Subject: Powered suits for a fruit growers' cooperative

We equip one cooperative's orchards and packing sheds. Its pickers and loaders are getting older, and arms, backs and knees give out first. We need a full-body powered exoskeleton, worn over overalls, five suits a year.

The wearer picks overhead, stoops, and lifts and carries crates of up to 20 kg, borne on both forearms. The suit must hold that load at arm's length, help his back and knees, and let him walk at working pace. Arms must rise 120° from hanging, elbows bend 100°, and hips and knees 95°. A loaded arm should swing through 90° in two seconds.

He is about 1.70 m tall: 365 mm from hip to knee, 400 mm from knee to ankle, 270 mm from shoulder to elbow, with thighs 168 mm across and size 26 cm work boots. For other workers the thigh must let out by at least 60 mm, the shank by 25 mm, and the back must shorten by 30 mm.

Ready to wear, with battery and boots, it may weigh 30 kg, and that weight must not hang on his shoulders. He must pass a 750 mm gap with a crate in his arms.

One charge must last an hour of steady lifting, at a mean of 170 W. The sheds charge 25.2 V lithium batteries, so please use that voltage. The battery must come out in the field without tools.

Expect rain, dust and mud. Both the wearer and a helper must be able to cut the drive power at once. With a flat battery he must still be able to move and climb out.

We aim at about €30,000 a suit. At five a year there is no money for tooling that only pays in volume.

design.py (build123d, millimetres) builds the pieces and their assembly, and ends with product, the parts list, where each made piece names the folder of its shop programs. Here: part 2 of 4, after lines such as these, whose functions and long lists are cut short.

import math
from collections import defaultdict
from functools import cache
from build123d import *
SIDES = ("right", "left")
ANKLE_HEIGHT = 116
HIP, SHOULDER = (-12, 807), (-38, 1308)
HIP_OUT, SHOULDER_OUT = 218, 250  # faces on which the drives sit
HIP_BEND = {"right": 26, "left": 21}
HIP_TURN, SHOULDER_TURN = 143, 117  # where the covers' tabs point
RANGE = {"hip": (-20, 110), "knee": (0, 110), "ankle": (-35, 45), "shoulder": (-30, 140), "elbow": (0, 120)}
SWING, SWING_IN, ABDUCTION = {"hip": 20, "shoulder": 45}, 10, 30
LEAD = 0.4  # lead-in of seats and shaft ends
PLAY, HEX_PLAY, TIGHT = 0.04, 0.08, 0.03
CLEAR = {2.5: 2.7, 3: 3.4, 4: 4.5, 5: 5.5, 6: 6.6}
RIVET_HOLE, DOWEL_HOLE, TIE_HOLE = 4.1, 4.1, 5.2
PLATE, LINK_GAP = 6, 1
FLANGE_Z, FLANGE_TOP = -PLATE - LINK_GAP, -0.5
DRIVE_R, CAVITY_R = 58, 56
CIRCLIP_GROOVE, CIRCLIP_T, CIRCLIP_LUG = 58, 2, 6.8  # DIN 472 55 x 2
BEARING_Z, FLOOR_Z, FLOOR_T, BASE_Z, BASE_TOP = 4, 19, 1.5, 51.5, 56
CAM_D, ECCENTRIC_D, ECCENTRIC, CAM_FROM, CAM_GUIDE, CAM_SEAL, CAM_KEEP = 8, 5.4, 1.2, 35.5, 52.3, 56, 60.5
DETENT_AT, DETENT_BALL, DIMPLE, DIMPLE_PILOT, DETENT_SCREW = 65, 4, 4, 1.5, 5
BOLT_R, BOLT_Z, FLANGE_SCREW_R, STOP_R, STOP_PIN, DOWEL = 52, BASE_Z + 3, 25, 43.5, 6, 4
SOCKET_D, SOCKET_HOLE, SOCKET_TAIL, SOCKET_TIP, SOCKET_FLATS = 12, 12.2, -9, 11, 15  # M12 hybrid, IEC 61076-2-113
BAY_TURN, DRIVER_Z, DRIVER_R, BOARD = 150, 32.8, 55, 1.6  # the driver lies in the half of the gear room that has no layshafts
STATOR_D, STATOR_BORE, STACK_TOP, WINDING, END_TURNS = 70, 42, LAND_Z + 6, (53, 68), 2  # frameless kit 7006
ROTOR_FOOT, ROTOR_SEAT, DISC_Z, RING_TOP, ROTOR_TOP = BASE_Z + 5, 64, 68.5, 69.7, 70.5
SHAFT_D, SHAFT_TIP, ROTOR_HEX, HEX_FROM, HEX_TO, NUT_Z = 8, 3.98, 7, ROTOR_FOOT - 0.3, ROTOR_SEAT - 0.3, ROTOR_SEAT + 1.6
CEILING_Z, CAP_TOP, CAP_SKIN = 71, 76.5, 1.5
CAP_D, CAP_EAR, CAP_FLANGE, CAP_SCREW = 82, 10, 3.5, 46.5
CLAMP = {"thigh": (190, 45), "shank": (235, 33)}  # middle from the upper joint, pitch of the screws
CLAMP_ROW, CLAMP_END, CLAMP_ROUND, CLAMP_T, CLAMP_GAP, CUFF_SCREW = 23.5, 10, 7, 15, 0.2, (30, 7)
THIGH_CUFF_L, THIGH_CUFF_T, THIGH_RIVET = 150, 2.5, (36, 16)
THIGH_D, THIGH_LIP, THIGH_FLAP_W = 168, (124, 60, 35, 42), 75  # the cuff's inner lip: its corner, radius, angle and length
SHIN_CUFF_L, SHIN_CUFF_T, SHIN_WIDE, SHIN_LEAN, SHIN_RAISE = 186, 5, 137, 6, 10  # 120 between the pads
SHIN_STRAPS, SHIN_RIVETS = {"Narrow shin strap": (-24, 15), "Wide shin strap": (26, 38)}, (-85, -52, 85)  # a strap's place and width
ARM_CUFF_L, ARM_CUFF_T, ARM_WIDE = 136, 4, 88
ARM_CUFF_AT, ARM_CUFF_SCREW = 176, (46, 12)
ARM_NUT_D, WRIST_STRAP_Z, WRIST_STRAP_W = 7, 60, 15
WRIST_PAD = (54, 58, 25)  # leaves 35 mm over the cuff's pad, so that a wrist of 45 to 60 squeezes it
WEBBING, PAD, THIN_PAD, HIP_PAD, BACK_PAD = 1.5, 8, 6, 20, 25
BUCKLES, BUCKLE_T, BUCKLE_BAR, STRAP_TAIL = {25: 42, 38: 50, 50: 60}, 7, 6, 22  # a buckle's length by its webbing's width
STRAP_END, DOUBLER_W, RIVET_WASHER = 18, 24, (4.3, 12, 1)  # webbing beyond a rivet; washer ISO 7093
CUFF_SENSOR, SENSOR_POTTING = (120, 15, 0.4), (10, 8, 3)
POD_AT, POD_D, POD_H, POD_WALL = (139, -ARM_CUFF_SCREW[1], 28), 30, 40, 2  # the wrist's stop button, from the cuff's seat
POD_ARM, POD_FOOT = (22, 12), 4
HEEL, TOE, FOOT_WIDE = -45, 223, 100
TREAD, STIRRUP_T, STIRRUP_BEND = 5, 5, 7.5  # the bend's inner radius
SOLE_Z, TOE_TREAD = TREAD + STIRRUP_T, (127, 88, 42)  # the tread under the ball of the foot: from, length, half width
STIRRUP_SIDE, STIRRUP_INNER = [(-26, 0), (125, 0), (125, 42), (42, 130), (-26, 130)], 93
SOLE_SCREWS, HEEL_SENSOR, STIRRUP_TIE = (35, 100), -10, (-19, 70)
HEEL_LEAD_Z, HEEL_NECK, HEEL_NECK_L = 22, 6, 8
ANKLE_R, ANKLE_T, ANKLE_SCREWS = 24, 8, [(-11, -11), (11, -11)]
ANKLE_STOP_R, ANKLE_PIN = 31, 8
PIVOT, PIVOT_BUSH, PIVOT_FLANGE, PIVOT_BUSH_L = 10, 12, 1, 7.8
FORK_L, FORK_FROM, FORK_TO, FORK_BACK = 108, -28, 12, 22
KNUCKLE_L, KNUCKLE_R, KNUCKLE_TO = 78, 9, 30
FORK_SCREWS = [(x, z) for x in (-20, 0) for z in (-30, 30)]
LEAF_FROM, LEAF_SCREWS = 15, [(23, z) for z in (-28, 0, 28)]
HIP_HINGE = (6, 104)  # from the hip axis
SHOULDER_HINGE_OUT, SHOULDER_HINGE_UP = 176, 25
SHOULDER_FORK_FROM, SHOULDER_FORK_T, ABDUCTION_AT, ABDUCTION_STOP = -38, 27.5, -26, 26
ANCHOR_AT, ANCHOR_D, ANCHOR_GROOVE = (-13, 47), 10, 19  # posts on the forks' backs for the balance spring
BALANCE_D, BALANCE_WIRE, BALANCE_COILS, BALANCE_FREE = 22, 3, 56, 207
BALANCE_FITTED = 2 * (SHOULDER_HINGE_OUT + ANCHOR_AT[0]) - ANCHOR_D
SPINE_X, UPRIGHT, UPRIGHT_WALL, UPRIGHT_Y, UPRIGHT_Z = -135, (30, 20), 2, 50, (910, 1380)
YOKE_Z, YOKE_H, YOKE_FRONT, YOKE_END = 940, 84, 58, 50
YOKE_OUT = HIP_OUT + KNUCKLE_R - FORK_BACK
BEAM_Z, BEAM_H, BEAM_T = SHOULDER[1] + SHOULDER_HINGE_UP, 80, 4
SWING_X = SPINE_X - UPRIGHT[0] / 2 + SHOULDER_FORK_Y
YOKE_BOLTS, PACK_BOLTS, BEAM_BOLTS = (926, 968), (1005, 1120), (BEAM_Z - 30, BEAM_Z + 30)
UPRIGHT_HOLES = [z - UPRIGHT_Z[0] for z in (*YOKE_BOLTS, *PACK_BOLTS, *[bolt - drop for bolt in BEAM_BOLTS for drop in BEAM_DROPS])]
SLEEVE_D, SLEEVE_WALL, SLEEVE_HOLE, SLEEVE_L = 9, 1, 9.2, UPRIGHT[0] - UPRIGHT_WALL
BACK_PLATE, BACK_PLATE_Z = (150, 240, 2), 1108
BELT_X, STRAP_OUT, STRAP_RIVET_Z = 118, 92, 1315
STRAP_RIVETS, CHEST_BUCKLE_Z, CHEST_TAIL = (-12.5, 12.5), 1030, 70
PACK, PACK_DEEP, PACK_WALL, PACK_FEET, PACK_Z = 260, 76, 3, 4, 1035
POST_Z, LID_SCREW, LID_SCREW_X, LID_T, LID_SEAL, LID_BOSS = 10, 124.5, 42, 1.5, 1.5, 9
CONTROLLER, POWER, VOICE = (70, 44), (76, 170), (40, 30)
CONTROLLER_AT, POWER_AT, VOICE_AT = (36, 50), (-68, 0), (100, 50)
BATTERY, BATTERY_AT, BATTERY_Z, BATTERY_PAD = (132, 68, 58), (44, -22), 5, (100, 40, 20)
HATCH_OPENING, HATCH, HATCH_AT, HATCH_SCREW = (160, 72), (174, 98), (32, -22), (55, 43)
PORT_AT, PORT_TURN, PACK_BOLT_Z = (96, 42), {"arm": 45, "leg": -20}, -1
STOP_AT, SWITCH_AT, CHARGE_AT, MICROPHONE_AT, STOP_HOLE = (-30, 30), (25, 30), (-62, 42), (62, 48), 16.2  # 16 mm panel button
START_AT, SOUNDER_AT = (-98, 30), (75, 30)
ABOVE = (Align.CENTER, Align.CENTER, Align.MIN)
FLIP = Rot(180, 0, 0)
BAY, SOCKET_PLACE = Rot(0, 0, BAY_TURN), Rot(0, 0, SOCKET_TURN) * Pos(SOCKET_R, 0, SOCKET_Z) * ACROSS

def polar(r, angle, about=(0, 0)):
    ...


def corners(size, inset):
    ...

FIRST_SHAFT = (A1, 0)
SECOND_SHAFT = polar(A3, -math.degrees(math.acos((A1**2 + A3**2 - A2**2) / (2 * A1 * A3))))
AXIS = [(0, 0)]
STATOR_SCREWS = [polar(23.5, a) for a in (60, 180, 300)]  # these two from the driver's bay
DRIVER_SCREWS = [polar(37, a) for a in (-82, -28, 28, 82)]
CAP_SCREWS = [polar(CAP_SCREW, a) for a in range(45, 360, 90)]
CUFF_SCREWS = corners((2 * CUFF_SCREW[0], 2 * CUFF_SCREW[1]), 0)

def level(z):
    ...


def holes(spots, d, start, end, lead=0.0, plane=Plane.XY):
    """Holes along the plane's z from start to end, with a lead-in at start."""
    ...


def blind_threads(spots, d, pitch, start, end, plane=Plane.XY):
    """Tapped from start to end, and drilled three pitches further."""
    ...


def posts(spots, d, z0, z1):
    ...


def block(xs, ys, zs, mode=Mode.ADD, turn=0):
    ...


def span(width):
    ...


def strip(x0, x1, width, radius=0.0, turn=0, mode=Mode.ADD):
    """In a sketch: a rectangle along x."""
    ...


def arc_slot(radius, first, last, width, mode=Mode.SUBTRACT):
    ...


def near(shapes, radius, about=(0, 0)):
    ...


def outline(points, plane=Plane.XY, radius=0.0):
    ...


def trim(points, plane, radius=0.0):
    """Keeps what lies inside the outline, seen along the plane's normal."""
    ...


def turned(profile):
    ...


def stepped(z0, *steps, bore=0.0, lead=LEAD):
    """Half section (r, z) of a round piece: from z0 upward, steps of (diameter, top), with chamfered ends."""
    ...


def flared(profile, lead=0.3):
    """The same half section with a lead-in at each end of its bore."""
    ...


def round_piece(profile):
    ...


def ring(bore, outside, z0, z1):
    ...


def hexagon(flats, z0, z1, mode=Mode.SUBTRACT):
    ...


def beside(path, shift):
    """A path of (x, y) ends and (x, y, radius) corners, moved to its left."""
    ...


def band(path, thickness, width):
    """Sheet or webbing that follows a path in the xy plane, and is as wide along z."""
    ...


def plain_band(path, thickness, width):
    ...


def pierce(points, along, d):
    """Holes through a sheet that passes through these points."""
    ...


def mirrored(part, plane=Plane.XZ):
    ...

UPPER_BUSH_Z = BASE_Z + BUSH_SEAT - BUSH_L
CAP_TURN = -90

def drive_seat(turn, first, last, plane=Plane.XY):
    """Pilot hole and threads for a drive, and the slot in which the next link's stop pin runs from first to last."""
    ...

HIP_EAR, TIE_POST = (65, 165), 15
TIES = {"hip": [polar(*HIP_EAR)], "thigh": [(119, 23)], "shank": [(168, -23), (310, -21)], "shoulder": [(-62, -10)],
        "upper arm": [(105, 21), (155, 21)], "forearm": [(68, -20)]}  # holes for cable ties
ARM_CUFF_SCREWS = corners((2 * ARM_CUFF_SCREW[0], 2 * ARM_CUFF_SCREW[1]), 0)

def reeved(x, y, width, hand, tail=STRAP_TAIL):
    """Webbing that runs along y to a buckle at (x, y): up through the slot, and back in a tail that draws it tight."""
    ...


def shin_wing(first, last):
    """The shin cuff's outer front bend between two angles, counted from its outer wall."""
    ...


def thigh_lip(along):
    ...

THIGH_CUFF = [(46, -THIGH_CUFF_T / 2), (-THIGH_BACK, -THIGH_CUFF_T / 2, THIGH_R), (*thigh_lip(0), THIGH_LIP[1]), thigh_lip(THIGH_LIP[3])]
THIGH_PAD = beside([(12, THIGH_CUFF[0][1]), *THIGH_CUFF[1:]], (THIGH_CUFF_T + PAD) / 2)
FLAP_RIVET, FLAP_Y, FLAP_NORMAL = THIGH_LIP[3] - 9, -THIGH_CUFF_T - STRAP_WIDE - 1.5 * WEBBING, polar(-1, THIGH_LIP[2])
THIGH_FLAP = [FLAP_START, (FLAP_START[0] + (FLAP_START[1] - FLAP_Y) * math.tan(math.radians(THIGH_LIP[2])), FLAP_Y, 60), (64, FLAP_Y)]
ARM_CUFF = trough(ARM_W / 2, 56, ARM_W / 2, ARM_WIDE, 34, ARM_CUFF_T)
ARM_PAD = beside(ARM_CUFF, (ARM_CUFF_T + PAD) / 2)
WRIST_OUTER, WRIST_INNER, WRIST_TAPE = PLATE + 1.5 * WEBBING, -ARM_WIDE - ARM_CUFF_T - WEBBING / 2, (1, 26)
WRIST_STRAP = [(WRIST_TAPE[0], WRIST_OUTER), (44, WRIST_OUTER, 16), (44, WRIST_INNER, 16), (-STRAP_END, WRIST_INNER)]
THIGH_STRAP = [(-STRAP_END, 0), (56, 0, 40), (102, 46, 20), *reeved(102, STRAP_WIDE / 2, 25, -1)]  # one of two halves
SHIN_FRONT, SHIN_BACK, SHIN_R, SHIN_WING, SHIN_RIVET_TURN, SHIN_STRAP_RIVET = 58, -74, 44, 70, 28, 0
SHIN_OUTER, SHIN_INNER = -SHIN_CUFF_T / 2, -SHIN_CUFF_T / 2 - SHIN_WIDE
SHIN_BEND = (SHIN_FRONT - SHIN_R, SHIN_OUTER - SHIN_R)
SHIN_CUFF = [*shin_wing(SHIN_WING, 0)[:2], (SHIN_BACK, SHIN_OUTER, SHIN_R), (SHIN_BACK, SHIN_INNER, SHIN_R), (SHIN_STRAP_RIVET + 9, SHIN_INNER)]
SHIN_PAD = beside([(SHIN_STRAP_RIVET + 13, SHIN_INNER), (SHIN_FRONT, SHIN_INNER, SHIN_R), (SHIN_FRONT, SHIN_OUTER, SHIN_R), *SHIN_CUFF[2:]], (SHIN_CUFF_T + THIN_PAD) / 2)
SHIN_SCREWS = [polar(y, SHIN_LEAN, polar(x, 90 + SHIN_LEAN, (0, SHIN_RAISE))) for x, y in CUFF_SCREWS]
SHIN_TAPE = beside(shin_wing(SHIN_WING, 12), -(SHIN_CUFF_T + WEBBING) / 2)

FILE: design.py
SHIN_STRAP = beside([(SHIN_STRAP_RIVET - STRAP_END, SHIN_INNER + WEBBING), (SHIN_FRONT, SHIN_INNER + WEBBING, SHIN_R), *shin_wing(90, 20)[1:]],
                    -SHIN_CUFF_T / 2 - 1.5 * WEBBING)


def make_thigh_cuff():
    """Stiff round the outside and the back of the thigh; on the inside a flap of webbing takes the wearer's girth."""
    with BuildPart() as piece:
        band(THIGH_CUFF, THIGH_CUFF_T, THIGH_CUFF_L)
        ends = piece.edges().filter_by(GeomType.LINE).filter_by(lambda edge: abs(edge.length - THIGH_CUFF_T) < 0.01)
        fillet([edge for edge in ends for end in (THIGH_CUFF[0], THIGH_CUFF[-1]) if near([edge.center()], 0, end)], 12)
        pierce([(y, 0, x) for x, y in CUFF_SCREWS], (0, 1, 0), CLEAR[5])
        pierce([(THIGH_RIVET[0], 0, z) for z in span(2 * THIGH_RIVET[1])], (0, 1, 0), RIVET_HOLE)
        flap_rivet_holes()
    return piece.part


def flap_rivet_holes():
    pierce([(*thigh_lip(FLAP_RIVET), z) for z in span(2 * THIGH_RIVET[1])], FLAP_NORMAL, RIVET_HOLE)


def make_thigh_flap():
    with BuildPart() as piece:
        band(THIGH_FLAP, WEBBING, THIGH_FLAP_W)
        flap_rivet_holes()
    return piece.part


def make_strap_doubler():
    """A second ply, box-stitched on round a rivet's hole."""
    return panel((2 * STRAP_END, DOUBLER_W), WEBBING, 2, AXIS, RIVET_HOLE)


def make_thigh_pad():
    return plain_band(THIGH_PAD, PAD, THIGH_CUFF_L - 10)


def make_thigh_strap():
    with BuildPart() as piece:
        band(THIGH_STRAP, WEBBING, 25)
        pierce([(0, 0, 0)], (0, 1, 0), RIVET_HOLE)
    return piece.part


def tape_rivet_holes(heights):
    pierce([(*polar(SHIN_R, 90 - SHIN_RIVET_TURN, SHIN_BEND), z) for z in heights], polar(1, 90 - SHIN_RIVET_TURN), RIVET_HOLE)


@cache
def make_right_shin_cuff():
    """A stiff shell round the calf and the outer shin, which leans a little against its link. The leg enters from the inner front."""
    with BuildPart() as piece:
        band(SHIN_CUFF, SHIN_CUFF_T, SHIN_CUFF_L)
        pierce([(x, 0, z) for x, z in SHIN_SCREWS], (0, 1, 0), CLEAR[5])
        pierce([(SHIN_STRAP_RIVET, SHIN_INNER, z) for z, _ in SHIN_STRAPS.values()], (0, 1, 0), RIVET_HOLE)
        tape_rivet_holes(SHIN_RIVETS)
    return piece.part


def make_left_shin_cuff():
    return mirrored(make_right_shin_cuff(), Plane.XY)


def make_shin_pad():
    """Its free end is a tongue that the straps wrap over the shin."""
    return plain_band(SHIN_PAD, THIN_PAD, SHIN_CUFF_L)


def make_shin_hook_tape():
    with BuildPart() as piece:
        band(SHIN_TAPE, WEBBING, SHIN_CUFF_L)
        tape_rivet_holes(sorted({hand * z for z in SHIN_RIVETS for hand in (1, -1)}))  # punched for either leg
    return piece.part


def shin_strap(name):
    """Loop tape: riveted to the cuff's inner wall, and pressed on to the hook tape in front."""
    with BuildPart() as piece:
        band(SHIN_STRAP, WEBBING, SHIN_STRAPS[name][1])
        pierce([(SHIN_STRAP_RIVET, SHIN_INNER, 0)], (0, 1, 0), RIVET_HOLE)
    return piece.part


def make_narrow_shin_strap():
    return shin_strap("Narrow shin strap")


def make_wide_shin_strap():
    return shin_strap("Wide shin strap")


def make_forearm_cuff():
    with BuildPart() as piece:
        band(ARM_CUFF, ARM_CUFF_T, ARM_CUFF_L)
        pierce([(y, 0, x) for x, y in ARM_CUFF_SCREWS], (0, 1, 0), ARM_NUT_D - 0.1)
        pierce([(0, WRIST_INNER, WRIST_STRAP_Z * hand) for hand in (1, -1)], (0, 1, 0), RIVET_HOLE)  # for either arm
    return piece.part


def make_forearm_pad():
    return plain_band(ARM_PAD, PAD, ARM_CUFF_L)


def make_wrist_strap():
    """Loop tape, riveted to the cuff's inner wall. It tears off its hook tape if the wearer pulls his arm out."""
    with BuildPart() as piece:
        band(WRIST_STRAP, WEBBING, WRIST_STRAP_W)
        pierce([(0, WRIST_INNER, 0)], (0, 1, 0), RIVET_HOLE)
    return piece.part


def make_wrist_pad():
    """Bonded under the wrist strap. It presses the forearm on to the cuff's sensor, which so reads a lead upward as well as downward."""
    top, half = WRIST_STRAP[1][0] - WEBBING / 2, WRIST_PAD[1] / 2
    with BuildPart() as piece:
        extrude(outline([(top, -half), (top, half), (top - WRIST_PAD[0], half - 6), (top - WRIST_PAD[0], 6 - half)], radius=4), WRIST_PAD[2] / 2, both=True)
    return piece.part


def make_wrist_hook_tape():
    return plain_band([(x, PLATE + WEBBING / 2) for x in WRIST_TAPE], WEBBING, WRIST_STRAP_W)


def make_cuff_sensor():
    """Lies under a cuff's pad, preloaded by the strap, and tells how hard the cuff bears on the limb."""
    with BuildPart() as piece:
        for length, width, height in (CUFF_SENSOR, SENSOR_POTTING):
            block((0, length), span(width), (0, height))
    return piece.part


def make_stop_pod():
    """Holds a stop button 40 mm off the back of the left hand, which strikes it by a turn of the wrist. Its open end is potted once the wires are soldered."""
    screws, seat = [(x - POD_AT[0], 0) for x in span(2 * ARM_CUFF_SCREW[0])], POD_AT[2] - PLATE
    (tail, _), (front, _), (width, thick) = *screws, POD_ARM
    with BuildPart() as piece:
        side = [(tail - 9, seat), (tail - 9, seat - POD_FOOT), (tail + 9, seat - POD_FOOT), (front - 15, seat - thick), (front + 15, seat - thick),
                (-40, -thick), (0, -thick), (0, 0), (-36, 0), (front + 20, seat)]
        extrude(outline(side, Plane.XZ), width / 2, both=True)
        posts(AXIS, POD_D, -POD_H, 0)
        holes(AXIS, POD_D - 2 * POD_WALL, -POD_H, -PACK_WALL)
        holes(AXIS, STOP_HOLE, 0, -PACK_WALL)
        block((-POD_D, 0), span(5), (-POD_H, -thick), Mode.SUBTRACT)  # for the wires
        holes(screws, CLEAR[5], seat, 0)
        holes(screws, 10.5, 0, seat - POD_FOOT)
    return piece.part


# ================================================================ foot: bands have x up and z forward, all else x forward and z up
def arch(foot, top, half, radius):
    return [(foot, half), (top, half, radius), (top, -half, radius), (foot, -half)]


STRAP_HALF = FOOT_WIDE / 2 + STIRRUP_T + WEBBING / 2
STIRRUP = arch(140, TREAD + STIRRUP_T / 2, (FOOT_WIDE + STIRRUP_T) / 2, STIRRUP_BEND + STIRRUP_T / 2)
FOOT_STRAPS = {"Heel strap": ((47, 47), 180, 94, 30, 18), "Instep strap": ((97.5, 33), 52, 75, 38, 30),
               "Ankle strap": ((57.5, 82.5), 31, 79, 25, 34)}  # rivet, way, reach, width, bow
SHOE = [(SOLE_Z, HEEL + 2, TOE - 4, 92), (24, HEEL, TOE, 97), (42, HEEL + 2, TOE - 2, 96), (58, HEEL + 3, 210, 90), (72, HEEL + 4, 180, 84),
        (88, HEEL + 6, 138, 80), (112, HEEL + 10, 104, 78), (135, HEEL + 14, 88, 78), (155, HEEL + 16, 84, 80)]  # height, from, to, width


def foot_strap_path(name):
    """The heel strap is one band; the others are two like halves with a buckle between them."""
    _, _, reach, width, bow = FOOT_STRAPS[name]
    whole = arch(-STRAP_END, reach, STRAP_HALF, bow)
    return whole if name == "Heel strap" else whole[:2] + reeved(reach, 0, width, 1)


def foot_strap(name):
    with BuildPart() as piece:
        band(foot_strap_path(name), WEBBING, FOOT_STRAPS[name][3])
        pierce([(0, y, 0) for y in (-STRAP_HALF, STRAP_HALF)], (0, 1, 0), RIVET_HOLE)
    return piece.part


def make_heel_strap():
    return foot_strap("Heel strap")


def make_instep_strap():
    return foot_strap("Instep strap")


def make_ankle_strap():
    return foot_strap("Ankle strap")


@cache
def make_right_stirrup():
    walls = (STIRRUP[0][1], STIRRUP[-1][1])
    with BuildPart() as piece:
        band(STIRRUP, STIRRUP_T, 300)
        trim([(up, forward) for forward, up in STIRRUP_SIDE[::-1]], Plane.XZ, 3)
        block((STIRRUP_INNER, STIRRUP[0][0]), (-FOOT_WIDE, 0), span(300), Mode.SUBTRACT)
        pierce([(ANKLE_HEIGHT + up, walls[0], forward) for forward, up in ANKLE_SCREWS], (0, 1, 0), CLEAR[5])
        pierce([(up, y, forward) for (forward, up), *_ in FOOT_STRAPS.values() for y in walls], (0, 1, 0), RIVET_HOLE)
        pierce([(ANKLE_HEIGHT, walls[0], 0)], (0, 1, 0), PIVOT)
        pierce([(STIRRUP_TIE[1], walls[0], STIRRUP_TIE[0])], (0, 1, 0), RIVET_HOLE)
        with BuildSketch(Plane.XZ.offset(-walls[0])):  # for the heel sensor's neck
            SlotCenterPoint((HEEL_LEAD_Z, STIRRUP_SIDE[0][0]), (HEEL_LEAD_Z, HEEL_SENSOR), HEEL_NECK + 0.4)
        extrude(amount=STIRRUP_T, both=True, mode=Mode.SUBTRACT)
        pierce([(TREAD, 0, x) for x in SOLE_SCREWS], (1, 0, 0), CLEAR[5])
        with BuildSketch(Plane.YZ.offset(TREAD)):  # lightening windows between tread and sole
            with Locations(*[(y, sum(SOLE_SCREWS) / 2 - 4) for y in span(46)]):
                RectangleRounded(24, 96, 8)
        extrude(amount=STIRRUP_T, mode=Mode.SUBTRACT)
    return piece.part


def make_left_stirrup():
    return mirrored(make_right_stirrup())


def make_ankle_fitting():
    last, first = [90 - a for a in RANGE["ankle"]]
    with BuildPart() as piece:
        with BuildSketch():
            Circle(ANKLE_R)
            arc_slot(ANKLE_R, first, last + 25, 36, Mode.ADD)
            arc_slot(ANKLE_STOP_R, first, last, ANKLE_PIN + 0.6)
        extrude(amount=ANKLE_T / 2, both=True)
        holes(AXIS, 8, -PLATE, PLATE)
        holes(ANKLE_SCREWS, 5, -PLATE, PLATE)
    return piece.part


def make_toe_tread():
    """Bonded under the ball and toe of the boot, level with the stirrup's tread; it bends with the sole."""
    start, length, half = TOE_TREAD
    with BuildPart() as piece:
        with BuildSketch():
            with Locations((start, 0)):
                Ellipse(length, half)
            strip(0, start, FOOT_WIDE, mode=Mode.SUBTRACT)
        extrude(amount=SOLE_Z)
    return piece.part


def make_tread():
    with BuildPart() as piece:
        with BuildSketch():
            strip(STIRRUP_SIDE[0][0], STIRRUP_SIDE[1][0], FOOT_WIDE - 2 * STIRRUP_BEND, 5)
        extrude(amount=TREAD)
        holes([(x, 0) for x in SOLE_SCREWS], 12, 0, TREAD)
    return piece.part


def shoe_body(rows, grow=0.0):
    """A loft through plans of the shoe, each a full oval."""
    wires = []
    for z, x0, x1, width in rows:
        oval = [[math.copysign(abs(v) ** 0.7, v) for v in polar(1, a + 7.5)] for a in range(0, 360, 15)]
        points = [Vector((x0 + x1) / 2 + u * ((x1 - x0) / 2 + grow), v * (width / 2 + grow), z + grow) for u, v in oval[12:] + oval[:12]]
        wires.append(Wire([Edge.make_spline(points, periodic=True, parameters=list(range(len(points) + 1)))]))
    return Solid.make_loft(wires)


def make_shoe():
    with BuildPart() as piece:
        add(shoe_body(SHOE))
        add(shoe_body([*SHOE[1:], (SHOE[-1][0] + 12, *SHOE[-1][1:])], -4), mode=Mode.SUBTRACT)
        trim([(-40, SOLE_Z - 2), (40, SOLE_Z - 2), (60, SOLE_Z + 18), (60, 200), (-60, 200), (-60, SOLE_Z + 18)], Plane.YZ)  # bevelled to clear the stirrup's bends
        holes([(x, 0) for x in SOLE_SCREWS], 5, SOLE_Z, SOLE_Z + 8)
        block((HEEL_SENSOR - 14, HEEL_SENSOR + 14), span(FOOT_WIDE), (SOLE_Z, SOLE_Z + 0.5), Mode.SUBTRACT)  # the flat sole gives over the heel sensor
    return piece.part


def make_toe_cap():
    with BuildPart() as piece:
        add(shoe_body(SHOE, 1.8))
        trim([(129, 42), (TOE + 10, 42), (TOE + 10, 90), (176, 90)], Plane.XZ)
        add(shoe_body(SHOE, 0.1), mode=Mode.SUBTRACT)
    return piece.part


def make_heel_sensor():
    """Its tail runs sideways to a potted joint inside the stirrup, whose neck leads the wires out through the wall."""
    wall, height = FOOT_WIDE / 2, HEEL_LEAD_Z - SOLE_Z
    with BuildPart() as piece:
        posts(AXIS, 25, 0, 0.5)
        block((0, wall - STIRRUP_BEND), span(8), (0, 0.5))
        extrude(outline([(wall - 9, 0), (wall - STIRRUP_BEND, 0), (wall, STIRRUP_BEND), (wall, height + 5), (wall - 6, height + 5)], Plane.XZ), 5, both=True)
        with BuildSketch(Plane.YZ.offset(wall)):
            with Locations((0, height)):
                Circle(HEEL_NECK / 2)
        extrude(amount=HEEL_NECK_L)
    return piece.part


# ================================================================ swing hinges
PIVOT_BUSH_PROFILE = flared(stepped(-PIVOT_FLANGE, (17, 0), (PIVOT_BUSH + TIGHT, PIVOT_BUSH_L - PIVOT_FLANGE), bore=PIVOT, lead=0.3))
CLIP_GAP, BEAM_GRIP = 1.2, UPRIGHT[0] + 2 * BEAM_T
SHUT_DEPTH = round(KNUCKLE_R / math.cos(math.radians(SWING_IN)) + FORK_TO * math.tan(math.radians(SWING_IN)) + 0.05, 1)


def pin_profile(grip):
    clip = -grip / 2 - CLIP_GAP
    return stepped(clip - 2.5, (PIVOT - PLAY, clip), (8, clip + 1.05), (PIVOT - PLAY, grip / 2), (14, grip / 2 + 2))  # DIN 6799 groove


def fork(start, thickness):
    """Two ears on a bridge, whose two levels stop the knuckle."""
    face = KNUCKLE_R + 1
    with BuildPart() as piece:
        with BuildSketch(Plane.XZ.offset(-face)):
            strip(start, FORK_TO, FORK_L, 9)
            strip(-13, 6, 44, 4.2, mode=Mode.SUBTRACT)  # lightening window
        extrude(amount=thickness)
        for edge, depth in ((-14, KNUCKLE_R + 0.1), (-4, SHUT_DEPTH)):
            with BuildSketch(Plane.XZ.offset(-face)):
                strip(edge, FORK_TO + 10, KNUCKLE_L + 2 * PIVOT_FLANGE + 0.3, 4.2)
            extrude(amount=face + depth, mode=Mode.SUBTRACT)
        holes(AXIS, PIVOT, -FORK_L, FORK_L)
    return piece.part


def make_hinge_fork():
    with BuildPart() as piece:
        add(fork(FORK_FROM, FORK_BACK + KNUCKLE_R + 1))
        holes(FORK_SCREWS[2:], 6, FORK_BACK, 0, plane=Plane.XZ)
        blind_threads(FORK_SCREWS[:2], 6, 1, FORK_BACK, FORK_BACK - 12, Plane.XZ)
    return piece.part


def make_shoulder_fork():
    """Rocks between the two shoulder beams, so that the wearer can hold his arm out sideways, clear of the hip."""
    with BuildPart() as piece:
        add(fork(SHOULDER_FORK_FROM, SHOULDER_FORK_T))
        with BuildSketch(Plane.XZ):
            with Locations((ABDUCTION_AT, 0)):
                Circle(PIVOT_BUSH / 2)
                with GridLocations(0, 58, 1, 2):  # lightening windows
                    RectangleRounded(14, 34, 6.2)
        extrude(amount=SHOULDER_FORK_T, both=True, mode=Mode.SUBTRACT)
        blind_threads([(ANCHOR_AT[0], z) for z in span(2 * ANCHOR_AT[1])], 6, 1, -KNUCKLE_R - 1, 11 - KNUCKLE_R, Plane.XZ)  # for either side
    return piece.part


def make_spring_anchor():
    with BuildPart() as piece:
        turned(stepped(-10, (6, 0), (ANCHOR_D, ANCHOR_GROOVE - 1.5), (7, ANCHOR_GROOVE + 1.5), (ANCHOR_D, ANCHOR_GROOVE + 5)))
        hexagon(4, ANCHOR_GROOVE + 2, ANCHOR_GROOVE + 5)
    return piece.part


def make_balance_spring():
    """Draws the forks' tops together, and so bears the weight of the suit's arms: without a load they stand 22 degrees out, clear of the hips."""
    return ring(BALANCE_D - 2 * BALANCE_WIRE, BALANCE_D, 0, BALANCE_FITTED)


def knuckle(swing):
    """Its back stops on the fork when shut, its heel when open."""
    with BuildPart() as piece:
        with BuildSketch():
            Circle(KNUCKLE_R)
            strip(0, KNUCKLE_TO, 2 * KNUCKLE_R)
            Rectangle(KNUCKLE_R, KNUCKLE_R, rotation=-swing, align=Align.MAX)
        extrude(amount=KNUCKLE_L / 2, both=True)
        holes(AXIS, PIVOT_BUSH, KNUCKLE_L / 2, -KNUCKLE_L / 2, LEAD)
        holes(LEAF_SCREWS, 6, -KNUCKLE_R, KNUCKLE_R, plane=Plane.XZ)
    return piece.part


def make_hip_knuckle():
    return knuckle(SWING["hip"])


def make_shoulder_knuckle():
    return knuckle(SWING["shoulder"])


def make_pivot_bush():
    return round_piece(PIVOT_BUSH_PROFILE)


def make_hinge_pin():
    return round_piece(pin_profile(FORK_L))


def make_abduction_pin():
    return round_piece(pin_profile(BEAM_GRIP))


# ================================================================ trunk
def both_halves(path):
    return path + [(x, -y, *r) for x, y, *r in path[::-1]]


YOKE_CORNER = (YOKE_FRONT, -YOKE_OUT + PLATE / 2)
YOKE_BACK = (SPINE_X + PLATE / 2, YOKE_CORNER[1], 65)
YOKE = both_halves([polar(YOKE_END, 45, YOKE_CORNER), (*YOKE_CORNER, 20), YOKE_BACK])
YOKE_RIVET, YOKE_RIVETS_Z = polar(30, 45, YOKE_CORNER), (-12, 12)
SEAT_STRAP = beside(both_halves([(-45, YOKE_CORNER[1]), YOKE_BACK]), -(PLATE + WEBBING) / 2)
BELT_W, BELT_DROP = 50, 36
BELT_START = polar((PLATE + WEBBING) / 2, 135, polar(16, 45, YOKE_CORNER))
BELT = [BELT_START, (BELT_X, BELT_START[1] + BELT_X - BELT_START[0], 40), *reeved(BELT_X, 0, BELT_W, -1)]
STRAP_BACK, STRAP_FRONT = SPINE_X + BEAM_T + WEBBING / 2, BELT_X - WEBBING
SHOULDER_STRAP = [(STRAP_BACK, STRAP_RIVET_Z - STRAP_END), (STRAP_BACK, 1372, 38), (-35, 1372, 80), (62, 1290, 120), (STRAP_FRONT, 1110, 200),
                  *reeved(STRAP_FRONT, CHEST_BUCKLE_Z, BELT_W, 1)]
CHEST_STRAP = [(STRAP_FRONT, YOKE_Z - BELT_DROP - 10), *reeved(STRAP_FRONT, CHEST_BUCKLE_Z, BELT_W, -1, CHEST_TAIL)]
BRACKET_X = SWING_X + KNUCKLE_R + PLATE / 2 - SHOULDER[0]
BRACKET_HINGE = SHOULDER_OUT - PLATE / 2 - SHOULDER_HINGE_OUT
BRACKET = [(DRIVE_R + 2, 0), (BRACKET_X, 0, 38), (BRACKET_X, BRACKET_HINGE - LEAF_FROM)]
ABDUCTION_OUT, SPACER_IN = SHOULDER_HINGE_OUT + ABDUCTION_AT, ABDUCTION_AT - SHOULDER_FORK_FROM + SLEEVE_D / 2 + 0.05
FORK_STOPS = [(ABDUCTION_OUT - SPACER_IN, -ABDUCTION_STOP), polar(ABDUCTION_STOP, 90 + ABDUCTION, polar(SPACER_IN, 180 + ABDUCTION, (ABDUCTION_OUT, 0)))]
BEAM_SPACERS = [(hand * y, z) for y, z in FORK_STOPS for hand in (-1, 1)]


def yoke_rivet_holes():
    for hand in (1, -1):
        pierce([(YOKE_RIVET[0], hand * YOKE_RIVET[1], z) for z in YOKE_RIVETS_Z], (1, -hand, 0), RIVET_HOLE)


def frame_bolts(heights, above=0):
    return [(y, z - above) for y in (-UPRIGHT_Y, UPRIGHT_Y) for z in heights]


def make_pelvis_yoke():
    with BuildPart() as piece:
        band(YOKE, PLATE, YOKE_H)
        pierce([(YOKE_BACK[0], y, z) for y, z in frame_bolts(YOKE_BOLTS, YOKE_Z)], (1, 0, 0), CLEAR[6])
        pierce([(HIP[0] + HIP_HINGE[0] + z, hand * YOKE_CORNER[1], HIP[1] + HIP_HINGE[1] - x - YOKE_Z) for x, z in FORK_SCREWS for hand in (1, -1)], (0, 1, 0), CLEAR[6])
        yoke_rivet_holes()
        with BuildSketch(Plane.YZ.offset(SPINE_X)):  # lightening window
            RectangleRounded(64, 48, 12)
        extrude(amount=PLATE, mode=Mode.SUBTRACT)
    return piece.part


def make_upright():
    with BuildPart() as piece:
        with BuildSketch():
            RectangleRounded(*UPRIGHT, 2 * UPRIGHT_WALL)
            offset(amount=-UPRIGHT_WALL, mode=Mode.SUBTRACT)
        extrude(amount=UPRIGHT_Z[1] - UPRIGHT_Z[0])
        for d, wall in ((CLEAR[6], UPRIGHT[0]), (SLEEVE_HOLE, -UPRIGHT[0])):
            holes([(0, z) for z in UPRIGHT_HOLES], d, 0, wall, plane=Plane.YZ)
    return piece.part


def make_crush_sleeve():
    """Carries a bolt's pull across the hollow of an upright."""
    return ring(SLEEVE_D - 2 * SLEEVE_WALL, SLEEVE_D, 0, SLEEVE_L)


def make_shoulder_beam():
    """One lies before the uprights and one behind them."""
    end = ABDUCTION_OUT + 14
    with BuildPart() as piece:
        with BuildSketch():
            RectangleRounded(2 * end, BEAM_H, 20)
            RectangleRounded(72, 52, 12, mode=Mode.SUBTRACT)
            with Locations((-86, 9), (86, 9)):
                RectangleRounded(48, 34, 12, mode=Mode.SUBTRACT)
        extrude(amount=BEAM_T)
        holes(frame_bolts(BEAM_BOLTS, BEAM_Z) + BEAM_SPACERS, CLEAR[6], 0, BEAM_T)
        holes([(-ABDUCTION_OUT, 0), (ABDUCTION_OUT, 0)], PIVOT, 0, BEAM_T)
        holes([(out + y, STRAP_RIVET_Z - BEAM_Z) for out in (-STRAP_OUT, STRAP_OUT) for y in STRAP_RIVETS], RIVET_HOLE, 0, BEAM_T)
    return piece.part


def make_beam_spacer():
    """Holds the beams apart, and stops a shoulder fork."""
    return ring(SLEEVE_D - 2 * SLEEVE_WALL, SLEEVE_D, 0, UPRIGHT[0])


@cache
def make_right_shoulder_bracket():
    """Rises from the drive's seat, and bends round behind the shoulder to its hinge."""
    low, high = [SHOULDER_HINGE_UP + z for z in span(KNUCKLE_L)]
    with BuildPart() as piece:
        band(BRACKET, PLATE, 200)
        with BuildSketch(Plane.XZ):
            Circle(DRIVE_R)
            Polygon((BRACKET_X - PLATE, low), (-70, low), polar(DRIVE_R, 220), polar(DRIVE_R, 85), (-70, high), (BRACKET_X - PLATE, high), align=None)
        extrude(amount=200, both=True, mode=Mode.INTERSECT)
        drive_seat(SHOULDER_TURN, *[a - 90 for a in RANGE["shoulder"]], Plane.XZ)
        holes(TIES["shoulder"], CLEAR[4], -PLATE, PLATE, plane=Plane.XZ)
        pierce([(BRACKET_X, BRACKET_HINGE - x, SHOULDER_HINGE_UP + z) for x, z in LEAF_SCREWS], (1, 0, 0), CLEAR[6])
    return piece.part


def make_left_shoulder_bracket():
    return mirrored(make_right_shoulder_bracket(), Plane.XY)


def panel(size, thickness, radius, spots=(), d=0.0):
    with BuildPart() as piece:
        with BuildSketch():
            RectangleRounded(*size, radius)
        extrude(amount=thickness)
        if spots:
            holes(spots, d, 0, thickness)
    return piece.part


def make_back_plate():
    with BuildPart() as piece:
        add(panel(BACK_PLATE[:2], BACK_PLATE[2], 15, frame_bolts(PACK_BOLTS, BACK_PLATE_Z), CLEAR[6]))
        with BuildSketch():  # windows over the spine
            with GridLocations(0, 74, 1, 3):
                RectangleRounded(64, 58, 12)
        extrude(amount=BACK_PLATE[2], mode=Mode.SUBTRACT)
    return piece.part


def make_back_pad():
    return panel(BACK_PLATE[:2], BACK_PAD, 15, frame_bolts(PACK_BOLTS, BACK_PLATE_Z), 18)


def make_lumbar_pad():
    return panel((BACK_PLATE[0], 70), BACK_PAD, 10, frame_bolts(YOKE_BOLTS, sum(YOKE_BOLTS) / 2), 18)


def make_hip_pad():
    return panel((88, YOKE_H - 4), HIP_PAD, 10)


def make_seat_strap():
    return plain_band(SEAT_STRAP, WEBBING, BELT_W)


@cache
def make_right_waist_belt():
    middle = [(-YOKE_OUT, 0), (-172, 0), (-76, -BELT_DROP), (76, -BELT_DROP), (172, 0), (YOKE_OUT, 0)]
    with BuildPart() as piece:
        band(BELT, WEBBING, 200)
        trim([(y, z - BELT_W / 2) for y, z in middle] + [(y, z + BELT_W / 2) for y, z in middle[::-1]], Plane.YZ)
        yoke_rivet_holes()
    return piece.part


def make_left_waist_belt():
    return mirrored(make_right_waist_belt(), Plane.XY)


def make_shoulder_strap():
    with BuildPart() as piece:
        band(SHOULDER_STRAP, WEBBING, BELT_W)
        pierce([(STRAP_BACK, STRAP_RIVET_Z, z) for z in STRAP_RIVETS], (1, 0, 0), RIVET_HOLE)
    return piece.part


def make_chest_strap():
    """From the belt up to the shoulder strap's buckle; its tail sets the length."""
    return plain_band(CHEST_STRAP, WEBBING, BELT_W)


def spot(point, out, angle):
    """A frame on the right side: z outward, x at this angle from forward toward up."""
    return Plane.XZ.location * Pos(*point, out) * Rot(0, 0, angle)


def thigh_strap_place(side):
    along = polar(CLAMP["thigh"][0] + THIGH_RIVET[1], HIP_BEND[side] - 90, HIP)
    x, z = polar(THIGH_RIVET[0], HIP_BEND[side], along)
    return Pos(x, -(HIP_OUT + FLANGE_Z - CLAMP_T - THIGH_CUFF_T - WEBBING / 2), z)


SUSPENDER_PLACE = Pos(*polar((PLATE + WEBBING) / 2, -45, YOKE_RIVET), YOKE_Z) * Rot(0, 0, -45) * Rot(90, 0, 0)
SUSPENDER_W, SUSPENDER_BUCKLE = 38, 32


def suspender_line(side):
    """The middle of the strap that runs from the yoke's end down to the front of the thigh strap."""
    facet = [(a + b) / 2 for a, b in zip(THIGH_STRAP[1][:2], THIGH_STRAP[2][:2])]
    x, y, z = (SUSPENDER_PLACE.inverse() * thigh_strap_place(side) * Pos(*polar(WEBBING, -45, facet))).position
    return [(0, YOKE_H / 2, 0), (0, -YOKE_H / 2 + 8, 0), (x, y + 18, z), (x, y - 10, z)]


def suspender_halves(side):
    """The lines of the hanger above the buckle and of the elastic below it."""
    top, upper, lower, end = [Vector(p) for p in suspender_line(side)]
    above, below = [upper + (lower - upper).normalized() * (SUSPENDER_BUCKLE + s) for s in span(BUCKLES[SUSPENDER_W] - 3 * BUCKLE_BAR)]
    return (top, upper, above), (below, lower, end)


def skew_path(line):
    first, corner, last = line
    return [(first.X, first.Y), (corner.X, corner.Y, 30), (last.X, last.Y)]


def skew_strap(line, rivets=()):
    with BuildPart() as piece:
        band(skew_path(line), WEBBING, 300)
        trim([(p.Y, p.Z + SUSPENDER_W / 2) for p in line] + [(p.Y, p.Z - SUSPENDER_W / 2) for p in line[::-1]], Plane.YZ)
        if rivets:
            pierce([(0, z, 0) for z in rivets], (1, 0, 0), RIVET_HOLE)
    return piece.part


def make_right_hanger():
    return skew_strap(suspender_halves("right")[0], YOKE_RIVETS_Z)


def make_left_hanger():
    return mirrored(skew_strap(suspender_halves("left")[0], YOKE_RIVETS_Z), Plane.XY)


def make_right_suspender():
    return skew_strap(suspender_halves("right")[1])


def make_left_suspender():
    return mirrored(skew_strap(suspender_halves("left")[1]), Plane.XY)


def buckle(webbing):
    with BuildPart() as piece:
        with BuildSketch():
            RectangleRounded(BUCKLES[webbing], webbing + 7, 5)
            with GridLocations(BUCKLES[webbing] - 2 * BUCKLE_BAR, 0, 2, 1):
                Rectangle(4, webbing + 1, mode=Mode.SUBTRACT)
            with GridLocations(0, webbing + 17, 1, 2):
                Circle(10, mode=Mode.SUBTRACT)
        extrude(amount=BUCKLE_T)
        block((-11, -10), span(webbing + 7), (BUCKLE_T - 1, BUCKLE_T), Mode.SUBTRACT)
    return piece.part


def slider(webbing):
    """The webbing runs under its outer bars and over the middle one."""
    with BuildPart() as piece:
        with BuildSketch(level(-WEBBING - 2.5)):
            RectangleRounded(24, webbing + 6, 2)
        extrude(amount=WEBBING + 5.5)
        block(span(17), span(webbing + 1), (-WEBBING, 3), Mode.SUBTRACT)
        for turn in (0, 180):
            block((1.7, 12), span(webbing + 1), (-WEBBING - 2.5, 0), Mode.SUBTRACT, turn)
    return piece.part


def make_wide_slider():
    return slider(38)


def make_narrow_slider():
    return slider(25)


# ================================================================ pack
DRIVEN = [(side, joint) for side in SIDES for joint in ("hip", "knee", "shoulder", "elbow")]
BOARD_INSET, BOARD_HOLE, TAPPING_PILOT = 4, 3.2, 2.3

POWER_SCREWS = corners(POWER, BOARD_INSET) + corners((POWER[0], 64), BOARD_INSET)
BOARDS = [("Controller board", CONTROLLER_AT, corners(CONTROLLER, BOARD_INSET)), ("Power board", POWER_AT, POWER_SCREWS),
          ("Voice module", VOICE_AT, corners(VOICE, BOARD_INSET))]
LID_CORNERS = corners((2 * LID_SCREW, 2 * LID_SCREW), 0)
LID_SCREWS = [*LID_CORNERS, *corners((2 * LID_SCREW_X, 2 * LID_SCREW), 0), (-LID_SCREW, 0), (LID_SCREW, 0)]
HATCH_SCREWS, CLINCH_D = corners((2 * HATCH_SCREW[0], 2 * HATCH_SCREW[1]), 0), 5.4
BOARD_SCREWS = [(at[0] + x, at[1] + y) for _, at, screws in BOARDS for x, y in screws]


def make_pack_case():
    """Shut against rain: the looms plug into sealed sockets, and the lid lies on a gasket."""
    half, bolts = PACK / 2, frame_bolts(PACK_BOLTS, PACK_Z)
    with BuildPart() as piece:
        with BuildSketch():
            RectangleRounded(PACK, PACK, 4)
        extrude(amount=PACK_DEEP)
        block(span(PACK - 2 * PACK_WALL), span(PACK - 2 * PACK_WALL), (PACK_WALL, PACK_DEEP), Mode.SUBTRACT)
        posts(LID_CORNERS, LID_BOSS, 0, PACK_DEEP)
        posts(LID_SCREWS[4:], LID_BOSS, PACK_DEEP - 12, PACK_DEEP)
        posts(BOARD_SCREWS, 7, 0, POST_Z)
        posts(bolts, 20, -PACK_FEET, 0)
        with BuildSketch(Plane(origin=(*BATTERY_AT, PACK_WALL))):  # the battery's tray
            Rectangle(BATTERY[0] + 5, BATTERY[1] + 5)
            Rectangle(BATTERY[0] + 0.6, BATTERY[1] + 0.6, mode=Mode.SUBTRACT)
        extrude(amount=18)
        holes(LID_SCREWS, TAPPING_PILOT, PACK_DEEP, PACK_DEEP - 9)
        holes(BOARD_SCREWS, TAPPING_PILOT, POST_Z, 1.5)
        holes(bolts, CLEAR[6], -PACK_FEET, 0)
        holes(bolts, 12, PACK_BOLT_Z, PACK_WALL)
        for hand in (1, -1):
            holes([PORT_AT, (-PORT_AT[0], PORT_AT[1])], SOCKET_D + 0.4, hand * half, hand * (half - PACK_WALL), plane=Plane.XZ)
        holes([(0, PACK_WALL + 2)], 2, half, half - PACK_WALL, plane=Plane.XZ)  # drain for condensate
        holes([STOP_AT, START_AT, SOUNDER_AT], STOP_HOLE, -half, PACK_WALL - half, plane=Plane.YZ)
        holes([CHARGE_AT], 8.2, -half, PACK_WALL - half, plane=Plane.YZ)  # M8 panel socket
        with Locations((-half, *SWITCH_AT)):
            Box(4 * PACK_WALL, 19.2, 12.9, mode=Mode.SUBTRACT)  # snap-in rocker switch
        holes([MICROPHONE_AT], 9.8, -half, PACK_WALL - half, plane=Plane.XZ)
    return piece.part


def make_lid_gasket():
    with BuildPart() as piece:
        add(panel((PACK, PACK), LID_SEAL, 4))
        with BuildSketch():
            RectangleRounded(2 * LID_SCREW - LID_BOSS, 2 * LID_SCREW - LID_BOSS, 4)
        extrude(amount=LID_SEAL, mode=Mode.SUBTRACT)
        holes(LID_SCREWS, CLEAR[3], 0, LID_SEAL)
    return piece.part


def hatch_opening(thickness, screw_d, plane=Plane.XY):
    with BuildSketch(plane, mode=Mode.PRIVATE) as opening:
        RectangleRounded(*HATCH_OPENING, 3)
        with Locations(*HATCH_SCREWS):
            Circle(screw_d / 2)
    extrude(opening.sketch, thickness, mode=Mode.SUBTRACT)


def make_pack_lid():
    with BuildPart() as piece:
        add(panel((PACK, PACK), LID_T, 4, LID_SCREWS, CLEAR[3]))
        hatch_opening(LID_T, CLINCH_D, Plane(origin=HATCH_AT))
    return piece.part


def make_hatch_gasket():
    with BuildPart() as piece:
        add(panel(HATCH, LID_SEAL, 8))
        hatch_opening(LID_SEAL, 3.6)  # grips the thumb screws: it seals them, and keeps them in the hatch
    return piece.part


def make_battery_hatch():
    return panel(HATCH, LID_T, 8, HATCH_SCREWS, CLEAR[4])


def make_battery_mat():
    return panel(BATTERY[:2], BATTERY_Z - PACK_WALL, 3)


def make_battery_pad():
    """Drawn unsqueezed: the hatch presses it on to the battery."""
    return panel(BATTERY_PAD[:2], BATTERY_PAD[2], 3)


def board(size):
    return panel(size, BOARD, 1, corners(size, BOARD_INSET), BOARD_HOLE)


def make_controller_board():
    return board(CONTROLLER)


def make_power_board():
    return panel(POWER, BOARD, 1, POWER_SCREWS, BOARD_HOLE)


VOICE_SOCKETS = {"host": (-8, 0), "microphone": (8, 0)}


def make_voice_module():
    with BuildPart() as piece:
        add(board(VOICE))
        with Locations(*[(*at, BOARD) for at in VOICE_SOCKETS.values()]):
            Box(4.5, 10, 6, align=ABOVE)
        block(span(7), span(7), (BOARD, BOARD + 1.4))
    return piece.part


def make_battery():
    with BuildPart() as piece:
        Box(*BATTERY, align=ABOVE)
        fillet(piece.edges().filter_by(Axis.Y), 8)
    return piece.part


SWITCH_TAB, STOP_TAIL, CHARGE_TAIL = (3.5, -17), -24, -16


def make_main_switch():
    with BuildPart() as piece:
        block(span(21), span(15), (0, 2))
        extrude(outline([(-8, 2), (8, 2), (8, 5), (-8, 3)], Plane.XZ), 5, both=True)
        block(span(15.6), span(12.7), (-11, 0))
        for hand in (1, -1):
            barb = [(8.7, 0), (8.7, -10), (9.2, -10), (10.1, -PACK_WALL - 0.1), (9.5, -PACK_WALL - 0.1), (9.5, 0)]
            extrude(outline([(hand * x, z) for x, z in barb], Plane.XZ), 3, both=True)
            block([hand * SWITCH_TAB[0] + x for x in span(0.8)], span(4.8), (SWITCH_TAB[1], -11))
    return piece.part


def make_stop_button():
    with BuildPart() as piece:
        turned(stepped(STOP_TAIL, (14, -12), (16, 0), (22, 5), (14, 10), (30, 19), lead=0))
        fillet(piece.edges().sort_by(Axis.Z)[-1], 5)
    return piece.part


def panel_unit(head):
    return round_piece(stepped(STOP_TAIL, (14, -12), (16, 0), (20, head)))


def make_charge_socket():
    with BuildPart() as piece:
        turned(stepped(CHARGE_TAIL, (6.5, -8), (8, 0), (10, 2.5), lead=0))
        holes(AXIS, 5.7, 2.5, -7)
        posts(AXIS, 2, -7, 1)
    return piece.part


# ================================================================ standard parts
def screw(standard, d, length):
    head = {"ISO4762": {2.5: 4.5, 3: 5.5, 4: 7}, "ISO7380": {4: 7.6, 5: 9.5, 6: 10.5}, "TAPPING": {2.9: 5.5}}.get(standard, {}).get(d)
    top = {"ISO4762": d, "ISO7380": 0.55 * d, "TAPPING": 2.4}.get(standard, 0)
    with BuildPart() as piece:
        turned([(0, 0), (0, -length), (0.38 * d, -length), (d / 2, 0.12 * d - length), (d / 2, 0)])
        if standard == "ISO4762":
            posts(AXIS, head, 0, top)
        elif head:
            with BuildSketch(Plane.XZ):
                with BuildLine():
                    Polyline((0.4 * d, top), (0, top), (0, 0), (head / 2, 0), (head / 2, 0.15 * top))
                    RadiusArc((0.4 * d, top), (head / 2, 0.15 * top), 0.5 * head)
                make_face()
            revolve(axis=Axis.Z)
        hexagon((0.5 if standard == "ISO4026" else 0.6) * d, top - 0.4 * d, top)
    return piece.part


def nut(d, flats, height):
    with BuildPart() as piece:
        hexagon(flats, 0, height, Mode.ADD)
        holes(AXIS, d, 0, height)
    return piece.part


def dowel(d, length):
    return round_piece(stepped(0, (d, length)))


DOUBLED = 2 * WEBBING + RIVET_WASHER[2]


def rivet(grip):
    return round_piece([(0, -grip - 2.4), (2.4, -grip - 1.6), (3.5, -grip), (2, -grip), (2, 0), (3.5, 0), (2.4, 1.6), (0, 2.4)])


def make_thumb_screw():
    return round_piece(stepped(-8, (4, 0), (16, 3.5)))


def make_clinch_nut():
    return round_piece(stepped(-0.9, (CLINCH_D, 0), (7.9, 2), bore=4, lead=0))


def make_cuff_nut():
    """Its flat head lies under the pad, and the screw ends inside it."""
    return round_piece(stepped(0.3 - ARM_CUFF_T, (ARM_NUT_D, 0), (14, 2), bore=5))


def make_ankle_screw():
    with BuildPart() as piece:
        turned(stepped(-ANKLE_T, (8, 0), (PIVOT - PLAY, 8), (16, 11)))
        hexagon(5, 8.5, 11)
    return piece.part


def make_circlip():
    with BuildPart() as piece:
        add(ring(CIRCLIP_GROOVE - 10, CIRCLIP_GROOVE, -CIRCLIP_T, 0))
        lugs = [polar(CIRCLIP_GROOVE / 2 - CIRCLIP_LUG + 3, a) for a in (-17, 17)]
        posts(lugs, 6, -CIRCLIP_T, 0)
        holes(lugs, 2.5, -CIRCLIP_T, 0)
        block((0, CIRCLIP_GROOVE), span(8), (-CIRCLIP_T, 0), Mode.SUBTRACT)
    return piece.part


def make_pin_clip():
    with BuildPart() as piece:
        add(ring(8, 16, 0, 1))
        block((0, 8), span(6.8), (0, 1), Mode.SUBTRACT)
    return piece.part


def make_tie_post():
    """Holds the arm's loom clear of the turning link."""
    with BuildPart() as piece:
        posts(AXIS, 9, 0, TIE_POST)
        holes(AXIS, 4, 0, 10.5)
        block(span(4), span(10), (TIE_POST - 3.2, TIE_POST - 1.6), Mode.SUBTRACT)
    return piece.part


def make_cam_seal():
    with BuildPart() as piece:
        Torus(CAM_D / 2 - 0.4, 0.5)
    return piece.part


def make_detent_ball():
    with BuildPart() as piece:
        Sphere(DETENT_BALL / 2)
    return piece.part


# ================================================================ where the copies go, and in what order
PLACES, BODIES = defaultdict(list), defaultdict(list, trunk=[])
JOINS, JOINTS, STOPS, COUPLES, FOLLOWERS, SPRINGS, DRIVES, TOOLS, SLINGS = ([] for _ in range(9))
FRAMES, COPIES = {}, {}
OUTWARD, INWARD, FORWARD, BACKWARD, SIDEWAYS = (0, 0, 1), (0, 0, -1), (1, 0, 0), (-1, 0, 0), (0, 1, 0)


def reflect(vector, side):
    return [round(v, 4) for v in (vector.X, vector.Y if side == "right" else -vector.Y, vector.Z)]


def point(frame, at=(0, 0, 0), side="right"):
    return reflect((frame * Pos(*at)).position, side)


def heading(frame, way, side="right"):
    return reflect((frame * Pos(*way)).position - frame.position, side)


def pattern(frame, spots, z, turn=Pos()):
    return [frame * Pos(*at, z) * turn for at in spots]


class Stage:
    """A sub-assembly. Places are given for the right side; a left copy is the mirror image about its own xz plane, a flat one about its xy plane."""

    def __init__(self, name, body, side="right"):
        self.name, self.body, self.side, self.steps = name, body, side, []

    def place(self, piece, frame, body=None, flat=False, **joins):
        x, y, z = [Vector(heading(frame, [1e4 * v for v in way], self.side)) for way in (FORWARD, (0, 1, 0), OUTWARD)]
        PLACES[piece].append(Plane(point(frame, side=self.side), x, x.cross(y) if flat else z).location)
        copy = f"{piece}-{len(PLACES[piece])}"
        BODIES[body or self.body].append(copy)
        JOINS.extend([copy, other, kind] for kind, other in joins.items())
        return copy

    def step(self, copies, frame, way=OUTWARD, travel=25):
        self.steps.append({"put": copies, "from": heading(frame, way, self.side), "travel": travel})

    def put(self, piece, frame, way=OUTWARD, travel=25, **how):
        return self.put_all(piece, [frame], way, travel, **how)[0]

    def put_all(self, piece, frames, way=OUTWARD, travel=25, **how):
        copies = [self.place(piece, frame, **how) for frame in frames]
        self.step(copies, frames[0], way, travel)
        return copies

    def put_bearing(self, name, frame, turning, way=OUTWARD):
        rings = [self.place(f"{name} outer ring", frame), self.place(f"{name} inner ring", frame, turning)]
        self.step(rings, frame, way, 30)
        return rings

    def take(self, stage, frame, way=OUTWARD, travel=40):
        self.steps.append({"group": stage.name, "steps": stage.steps})
        self.step([f"@{stage.name}"], frame, way, travel)


def hinge(name, on, moves, frame, side, axis=OUTWARD, **more):
    JOINTS.append({"name": name, "type": "hinge", "on": on, "moves": moves, "at": point(frame, side=side), "axis": axis, **more})


def meshing(angle, teeth, at, other_teeth, other_at):
    """The angle at which a gear's gaps take the teeth of another."""
    line = math.degrees(math.atan2(other_at[1] - at[1], other_at[0] - at[0]))
    return line + 180 + 180 / other_teeth - (angle - line) * teeth / other_teeth


def unmirrored(side):
    """Both hands of drive take the same stator and driver, so that a place across their bay changes its sign on the left."""
    return 1 if side == "right" else -1


def build_motor(name, side, gearing, body, frame, shaft_frame):
    """Motor and driver, wired and run on the bench as one unit."""
    motor, spinning, bay = Stage(f"{name} motor", body, side), f"{name} rotor", frame * BAY
    base = motor.put(f"{side.title()} motor base", frame)
    motor.put_all("Layshaft bush", pattern(frame, (FIRST_SHAFT, SECOND_SHAFT), UPPER_BUSH_Z), INWARD, press=base)
    motor.put("Thrust washer", frame * Pos(*FIRST_SHAFT, BASE_Z) * FLIP, glue=base)
    outer, _ = motor.put_bearing("Base bearing", frame * Pos(0, 0, BASE_Z), spinning, INWARD)
    stator = COPIES[name, "stator"] = motor.put("Stator", bay)
    motor.put_all("Stator screw", pattern(bay, STATOR_SCREWS, STACK_TOP))
    shaft = motor.put("Shoulder motor shaft" if gearing == "shoulder" else "Motor shaft", shaft_frame, INWARD, 30, body=spinning)
    bell = Stage(f"{name} bell", spinning, side)
    rotor = bell.put("Rotor", shaft_frame)
    magnets = bell.put("Magnet ring", shaft_frame, INWARD, glue=rotor)
    motor.take(bell, frame)
    motor.put("Preload washer", shaft_frame * Pos(0, 0, ROTOR_SEAT), body=spinning)
    motor.put("Preload nut", shaft_frame * Pos(0, 0, NUT_Z), body=spinning, glue=shaft)  # thread lock
    _, inner = motor.put_bearing("Cap bearing", frame * Pos(0, 0, CEILING_Z), spinning)
    JOINS.extend([[outer, base, "glue"], [inner, shaft, "glue"]])  # retaining compound
    motor.put("Motor cap", frame * Rot(0, 0, CAP_TURN), glue=base)  # flange sealant keeps rain from the driver
    motor.put_all("Cap screw", pattern(frame, CAP_SCREWS, BASE_TOP + CAP_FLANGE))
    motor.put("Driver carrier", bay, INWARD)
    COPIES[name, "driver"] = motor.put("Driver board", bay * Pos(0, 0, DRIVER_Z), INWARD)
    *_, COPIES[name, "driver fixed"] = motor.put_all("Driver screw", pattern(bay, DRIVER_SCREWS, DRIVER_Z, FLIP), travel=30)
    return motor, base, stator, magnets, shaft


def put_socket(stage, piece, frame, travel=25):
    socket = stage.put(piece, frame, INWARD, travel)
    return socket, stage.put("Socket nut", frame, travel=15)


def put_pinned_link(stage, piece, frame, body, pin, seat, flat=False):
    """The stop pin is pressed flush into the bare link over a hollow anvil, so that no bearing takes the force. seat: the link's inner face, on the joint's axis."""
    pinned = Stage(f"pinned {body} link", body, stage.side)
    link = pinned.put(piece, frame, flat=flat)
    COPIES[body, "stop pin"] = pinned.put(pin, seat * Pos(STOP_R, 0), INWARD, press=link)
    stage.take(pinned, seat, INWARD, 25)
    return link


# The motor gives 0.083 N m an ampere: rated at 10.3 A (21 W of copper loss); the driver holds it to 12 A, the torque that gears and cuffs are sized for.
# With 6 A from the rail it turns at 1330 rpm under rated torque, and at 2900 rpm unloaded. There is no brake: about 2 N m turn a dead joint.
MOTOR_RATED, MOTOR_PEAK, MOTOR_SPEED, EFFICIENCY = 0.85, 1.0, 8000, 0.88  # N m, N m, degrees a second at rated torque
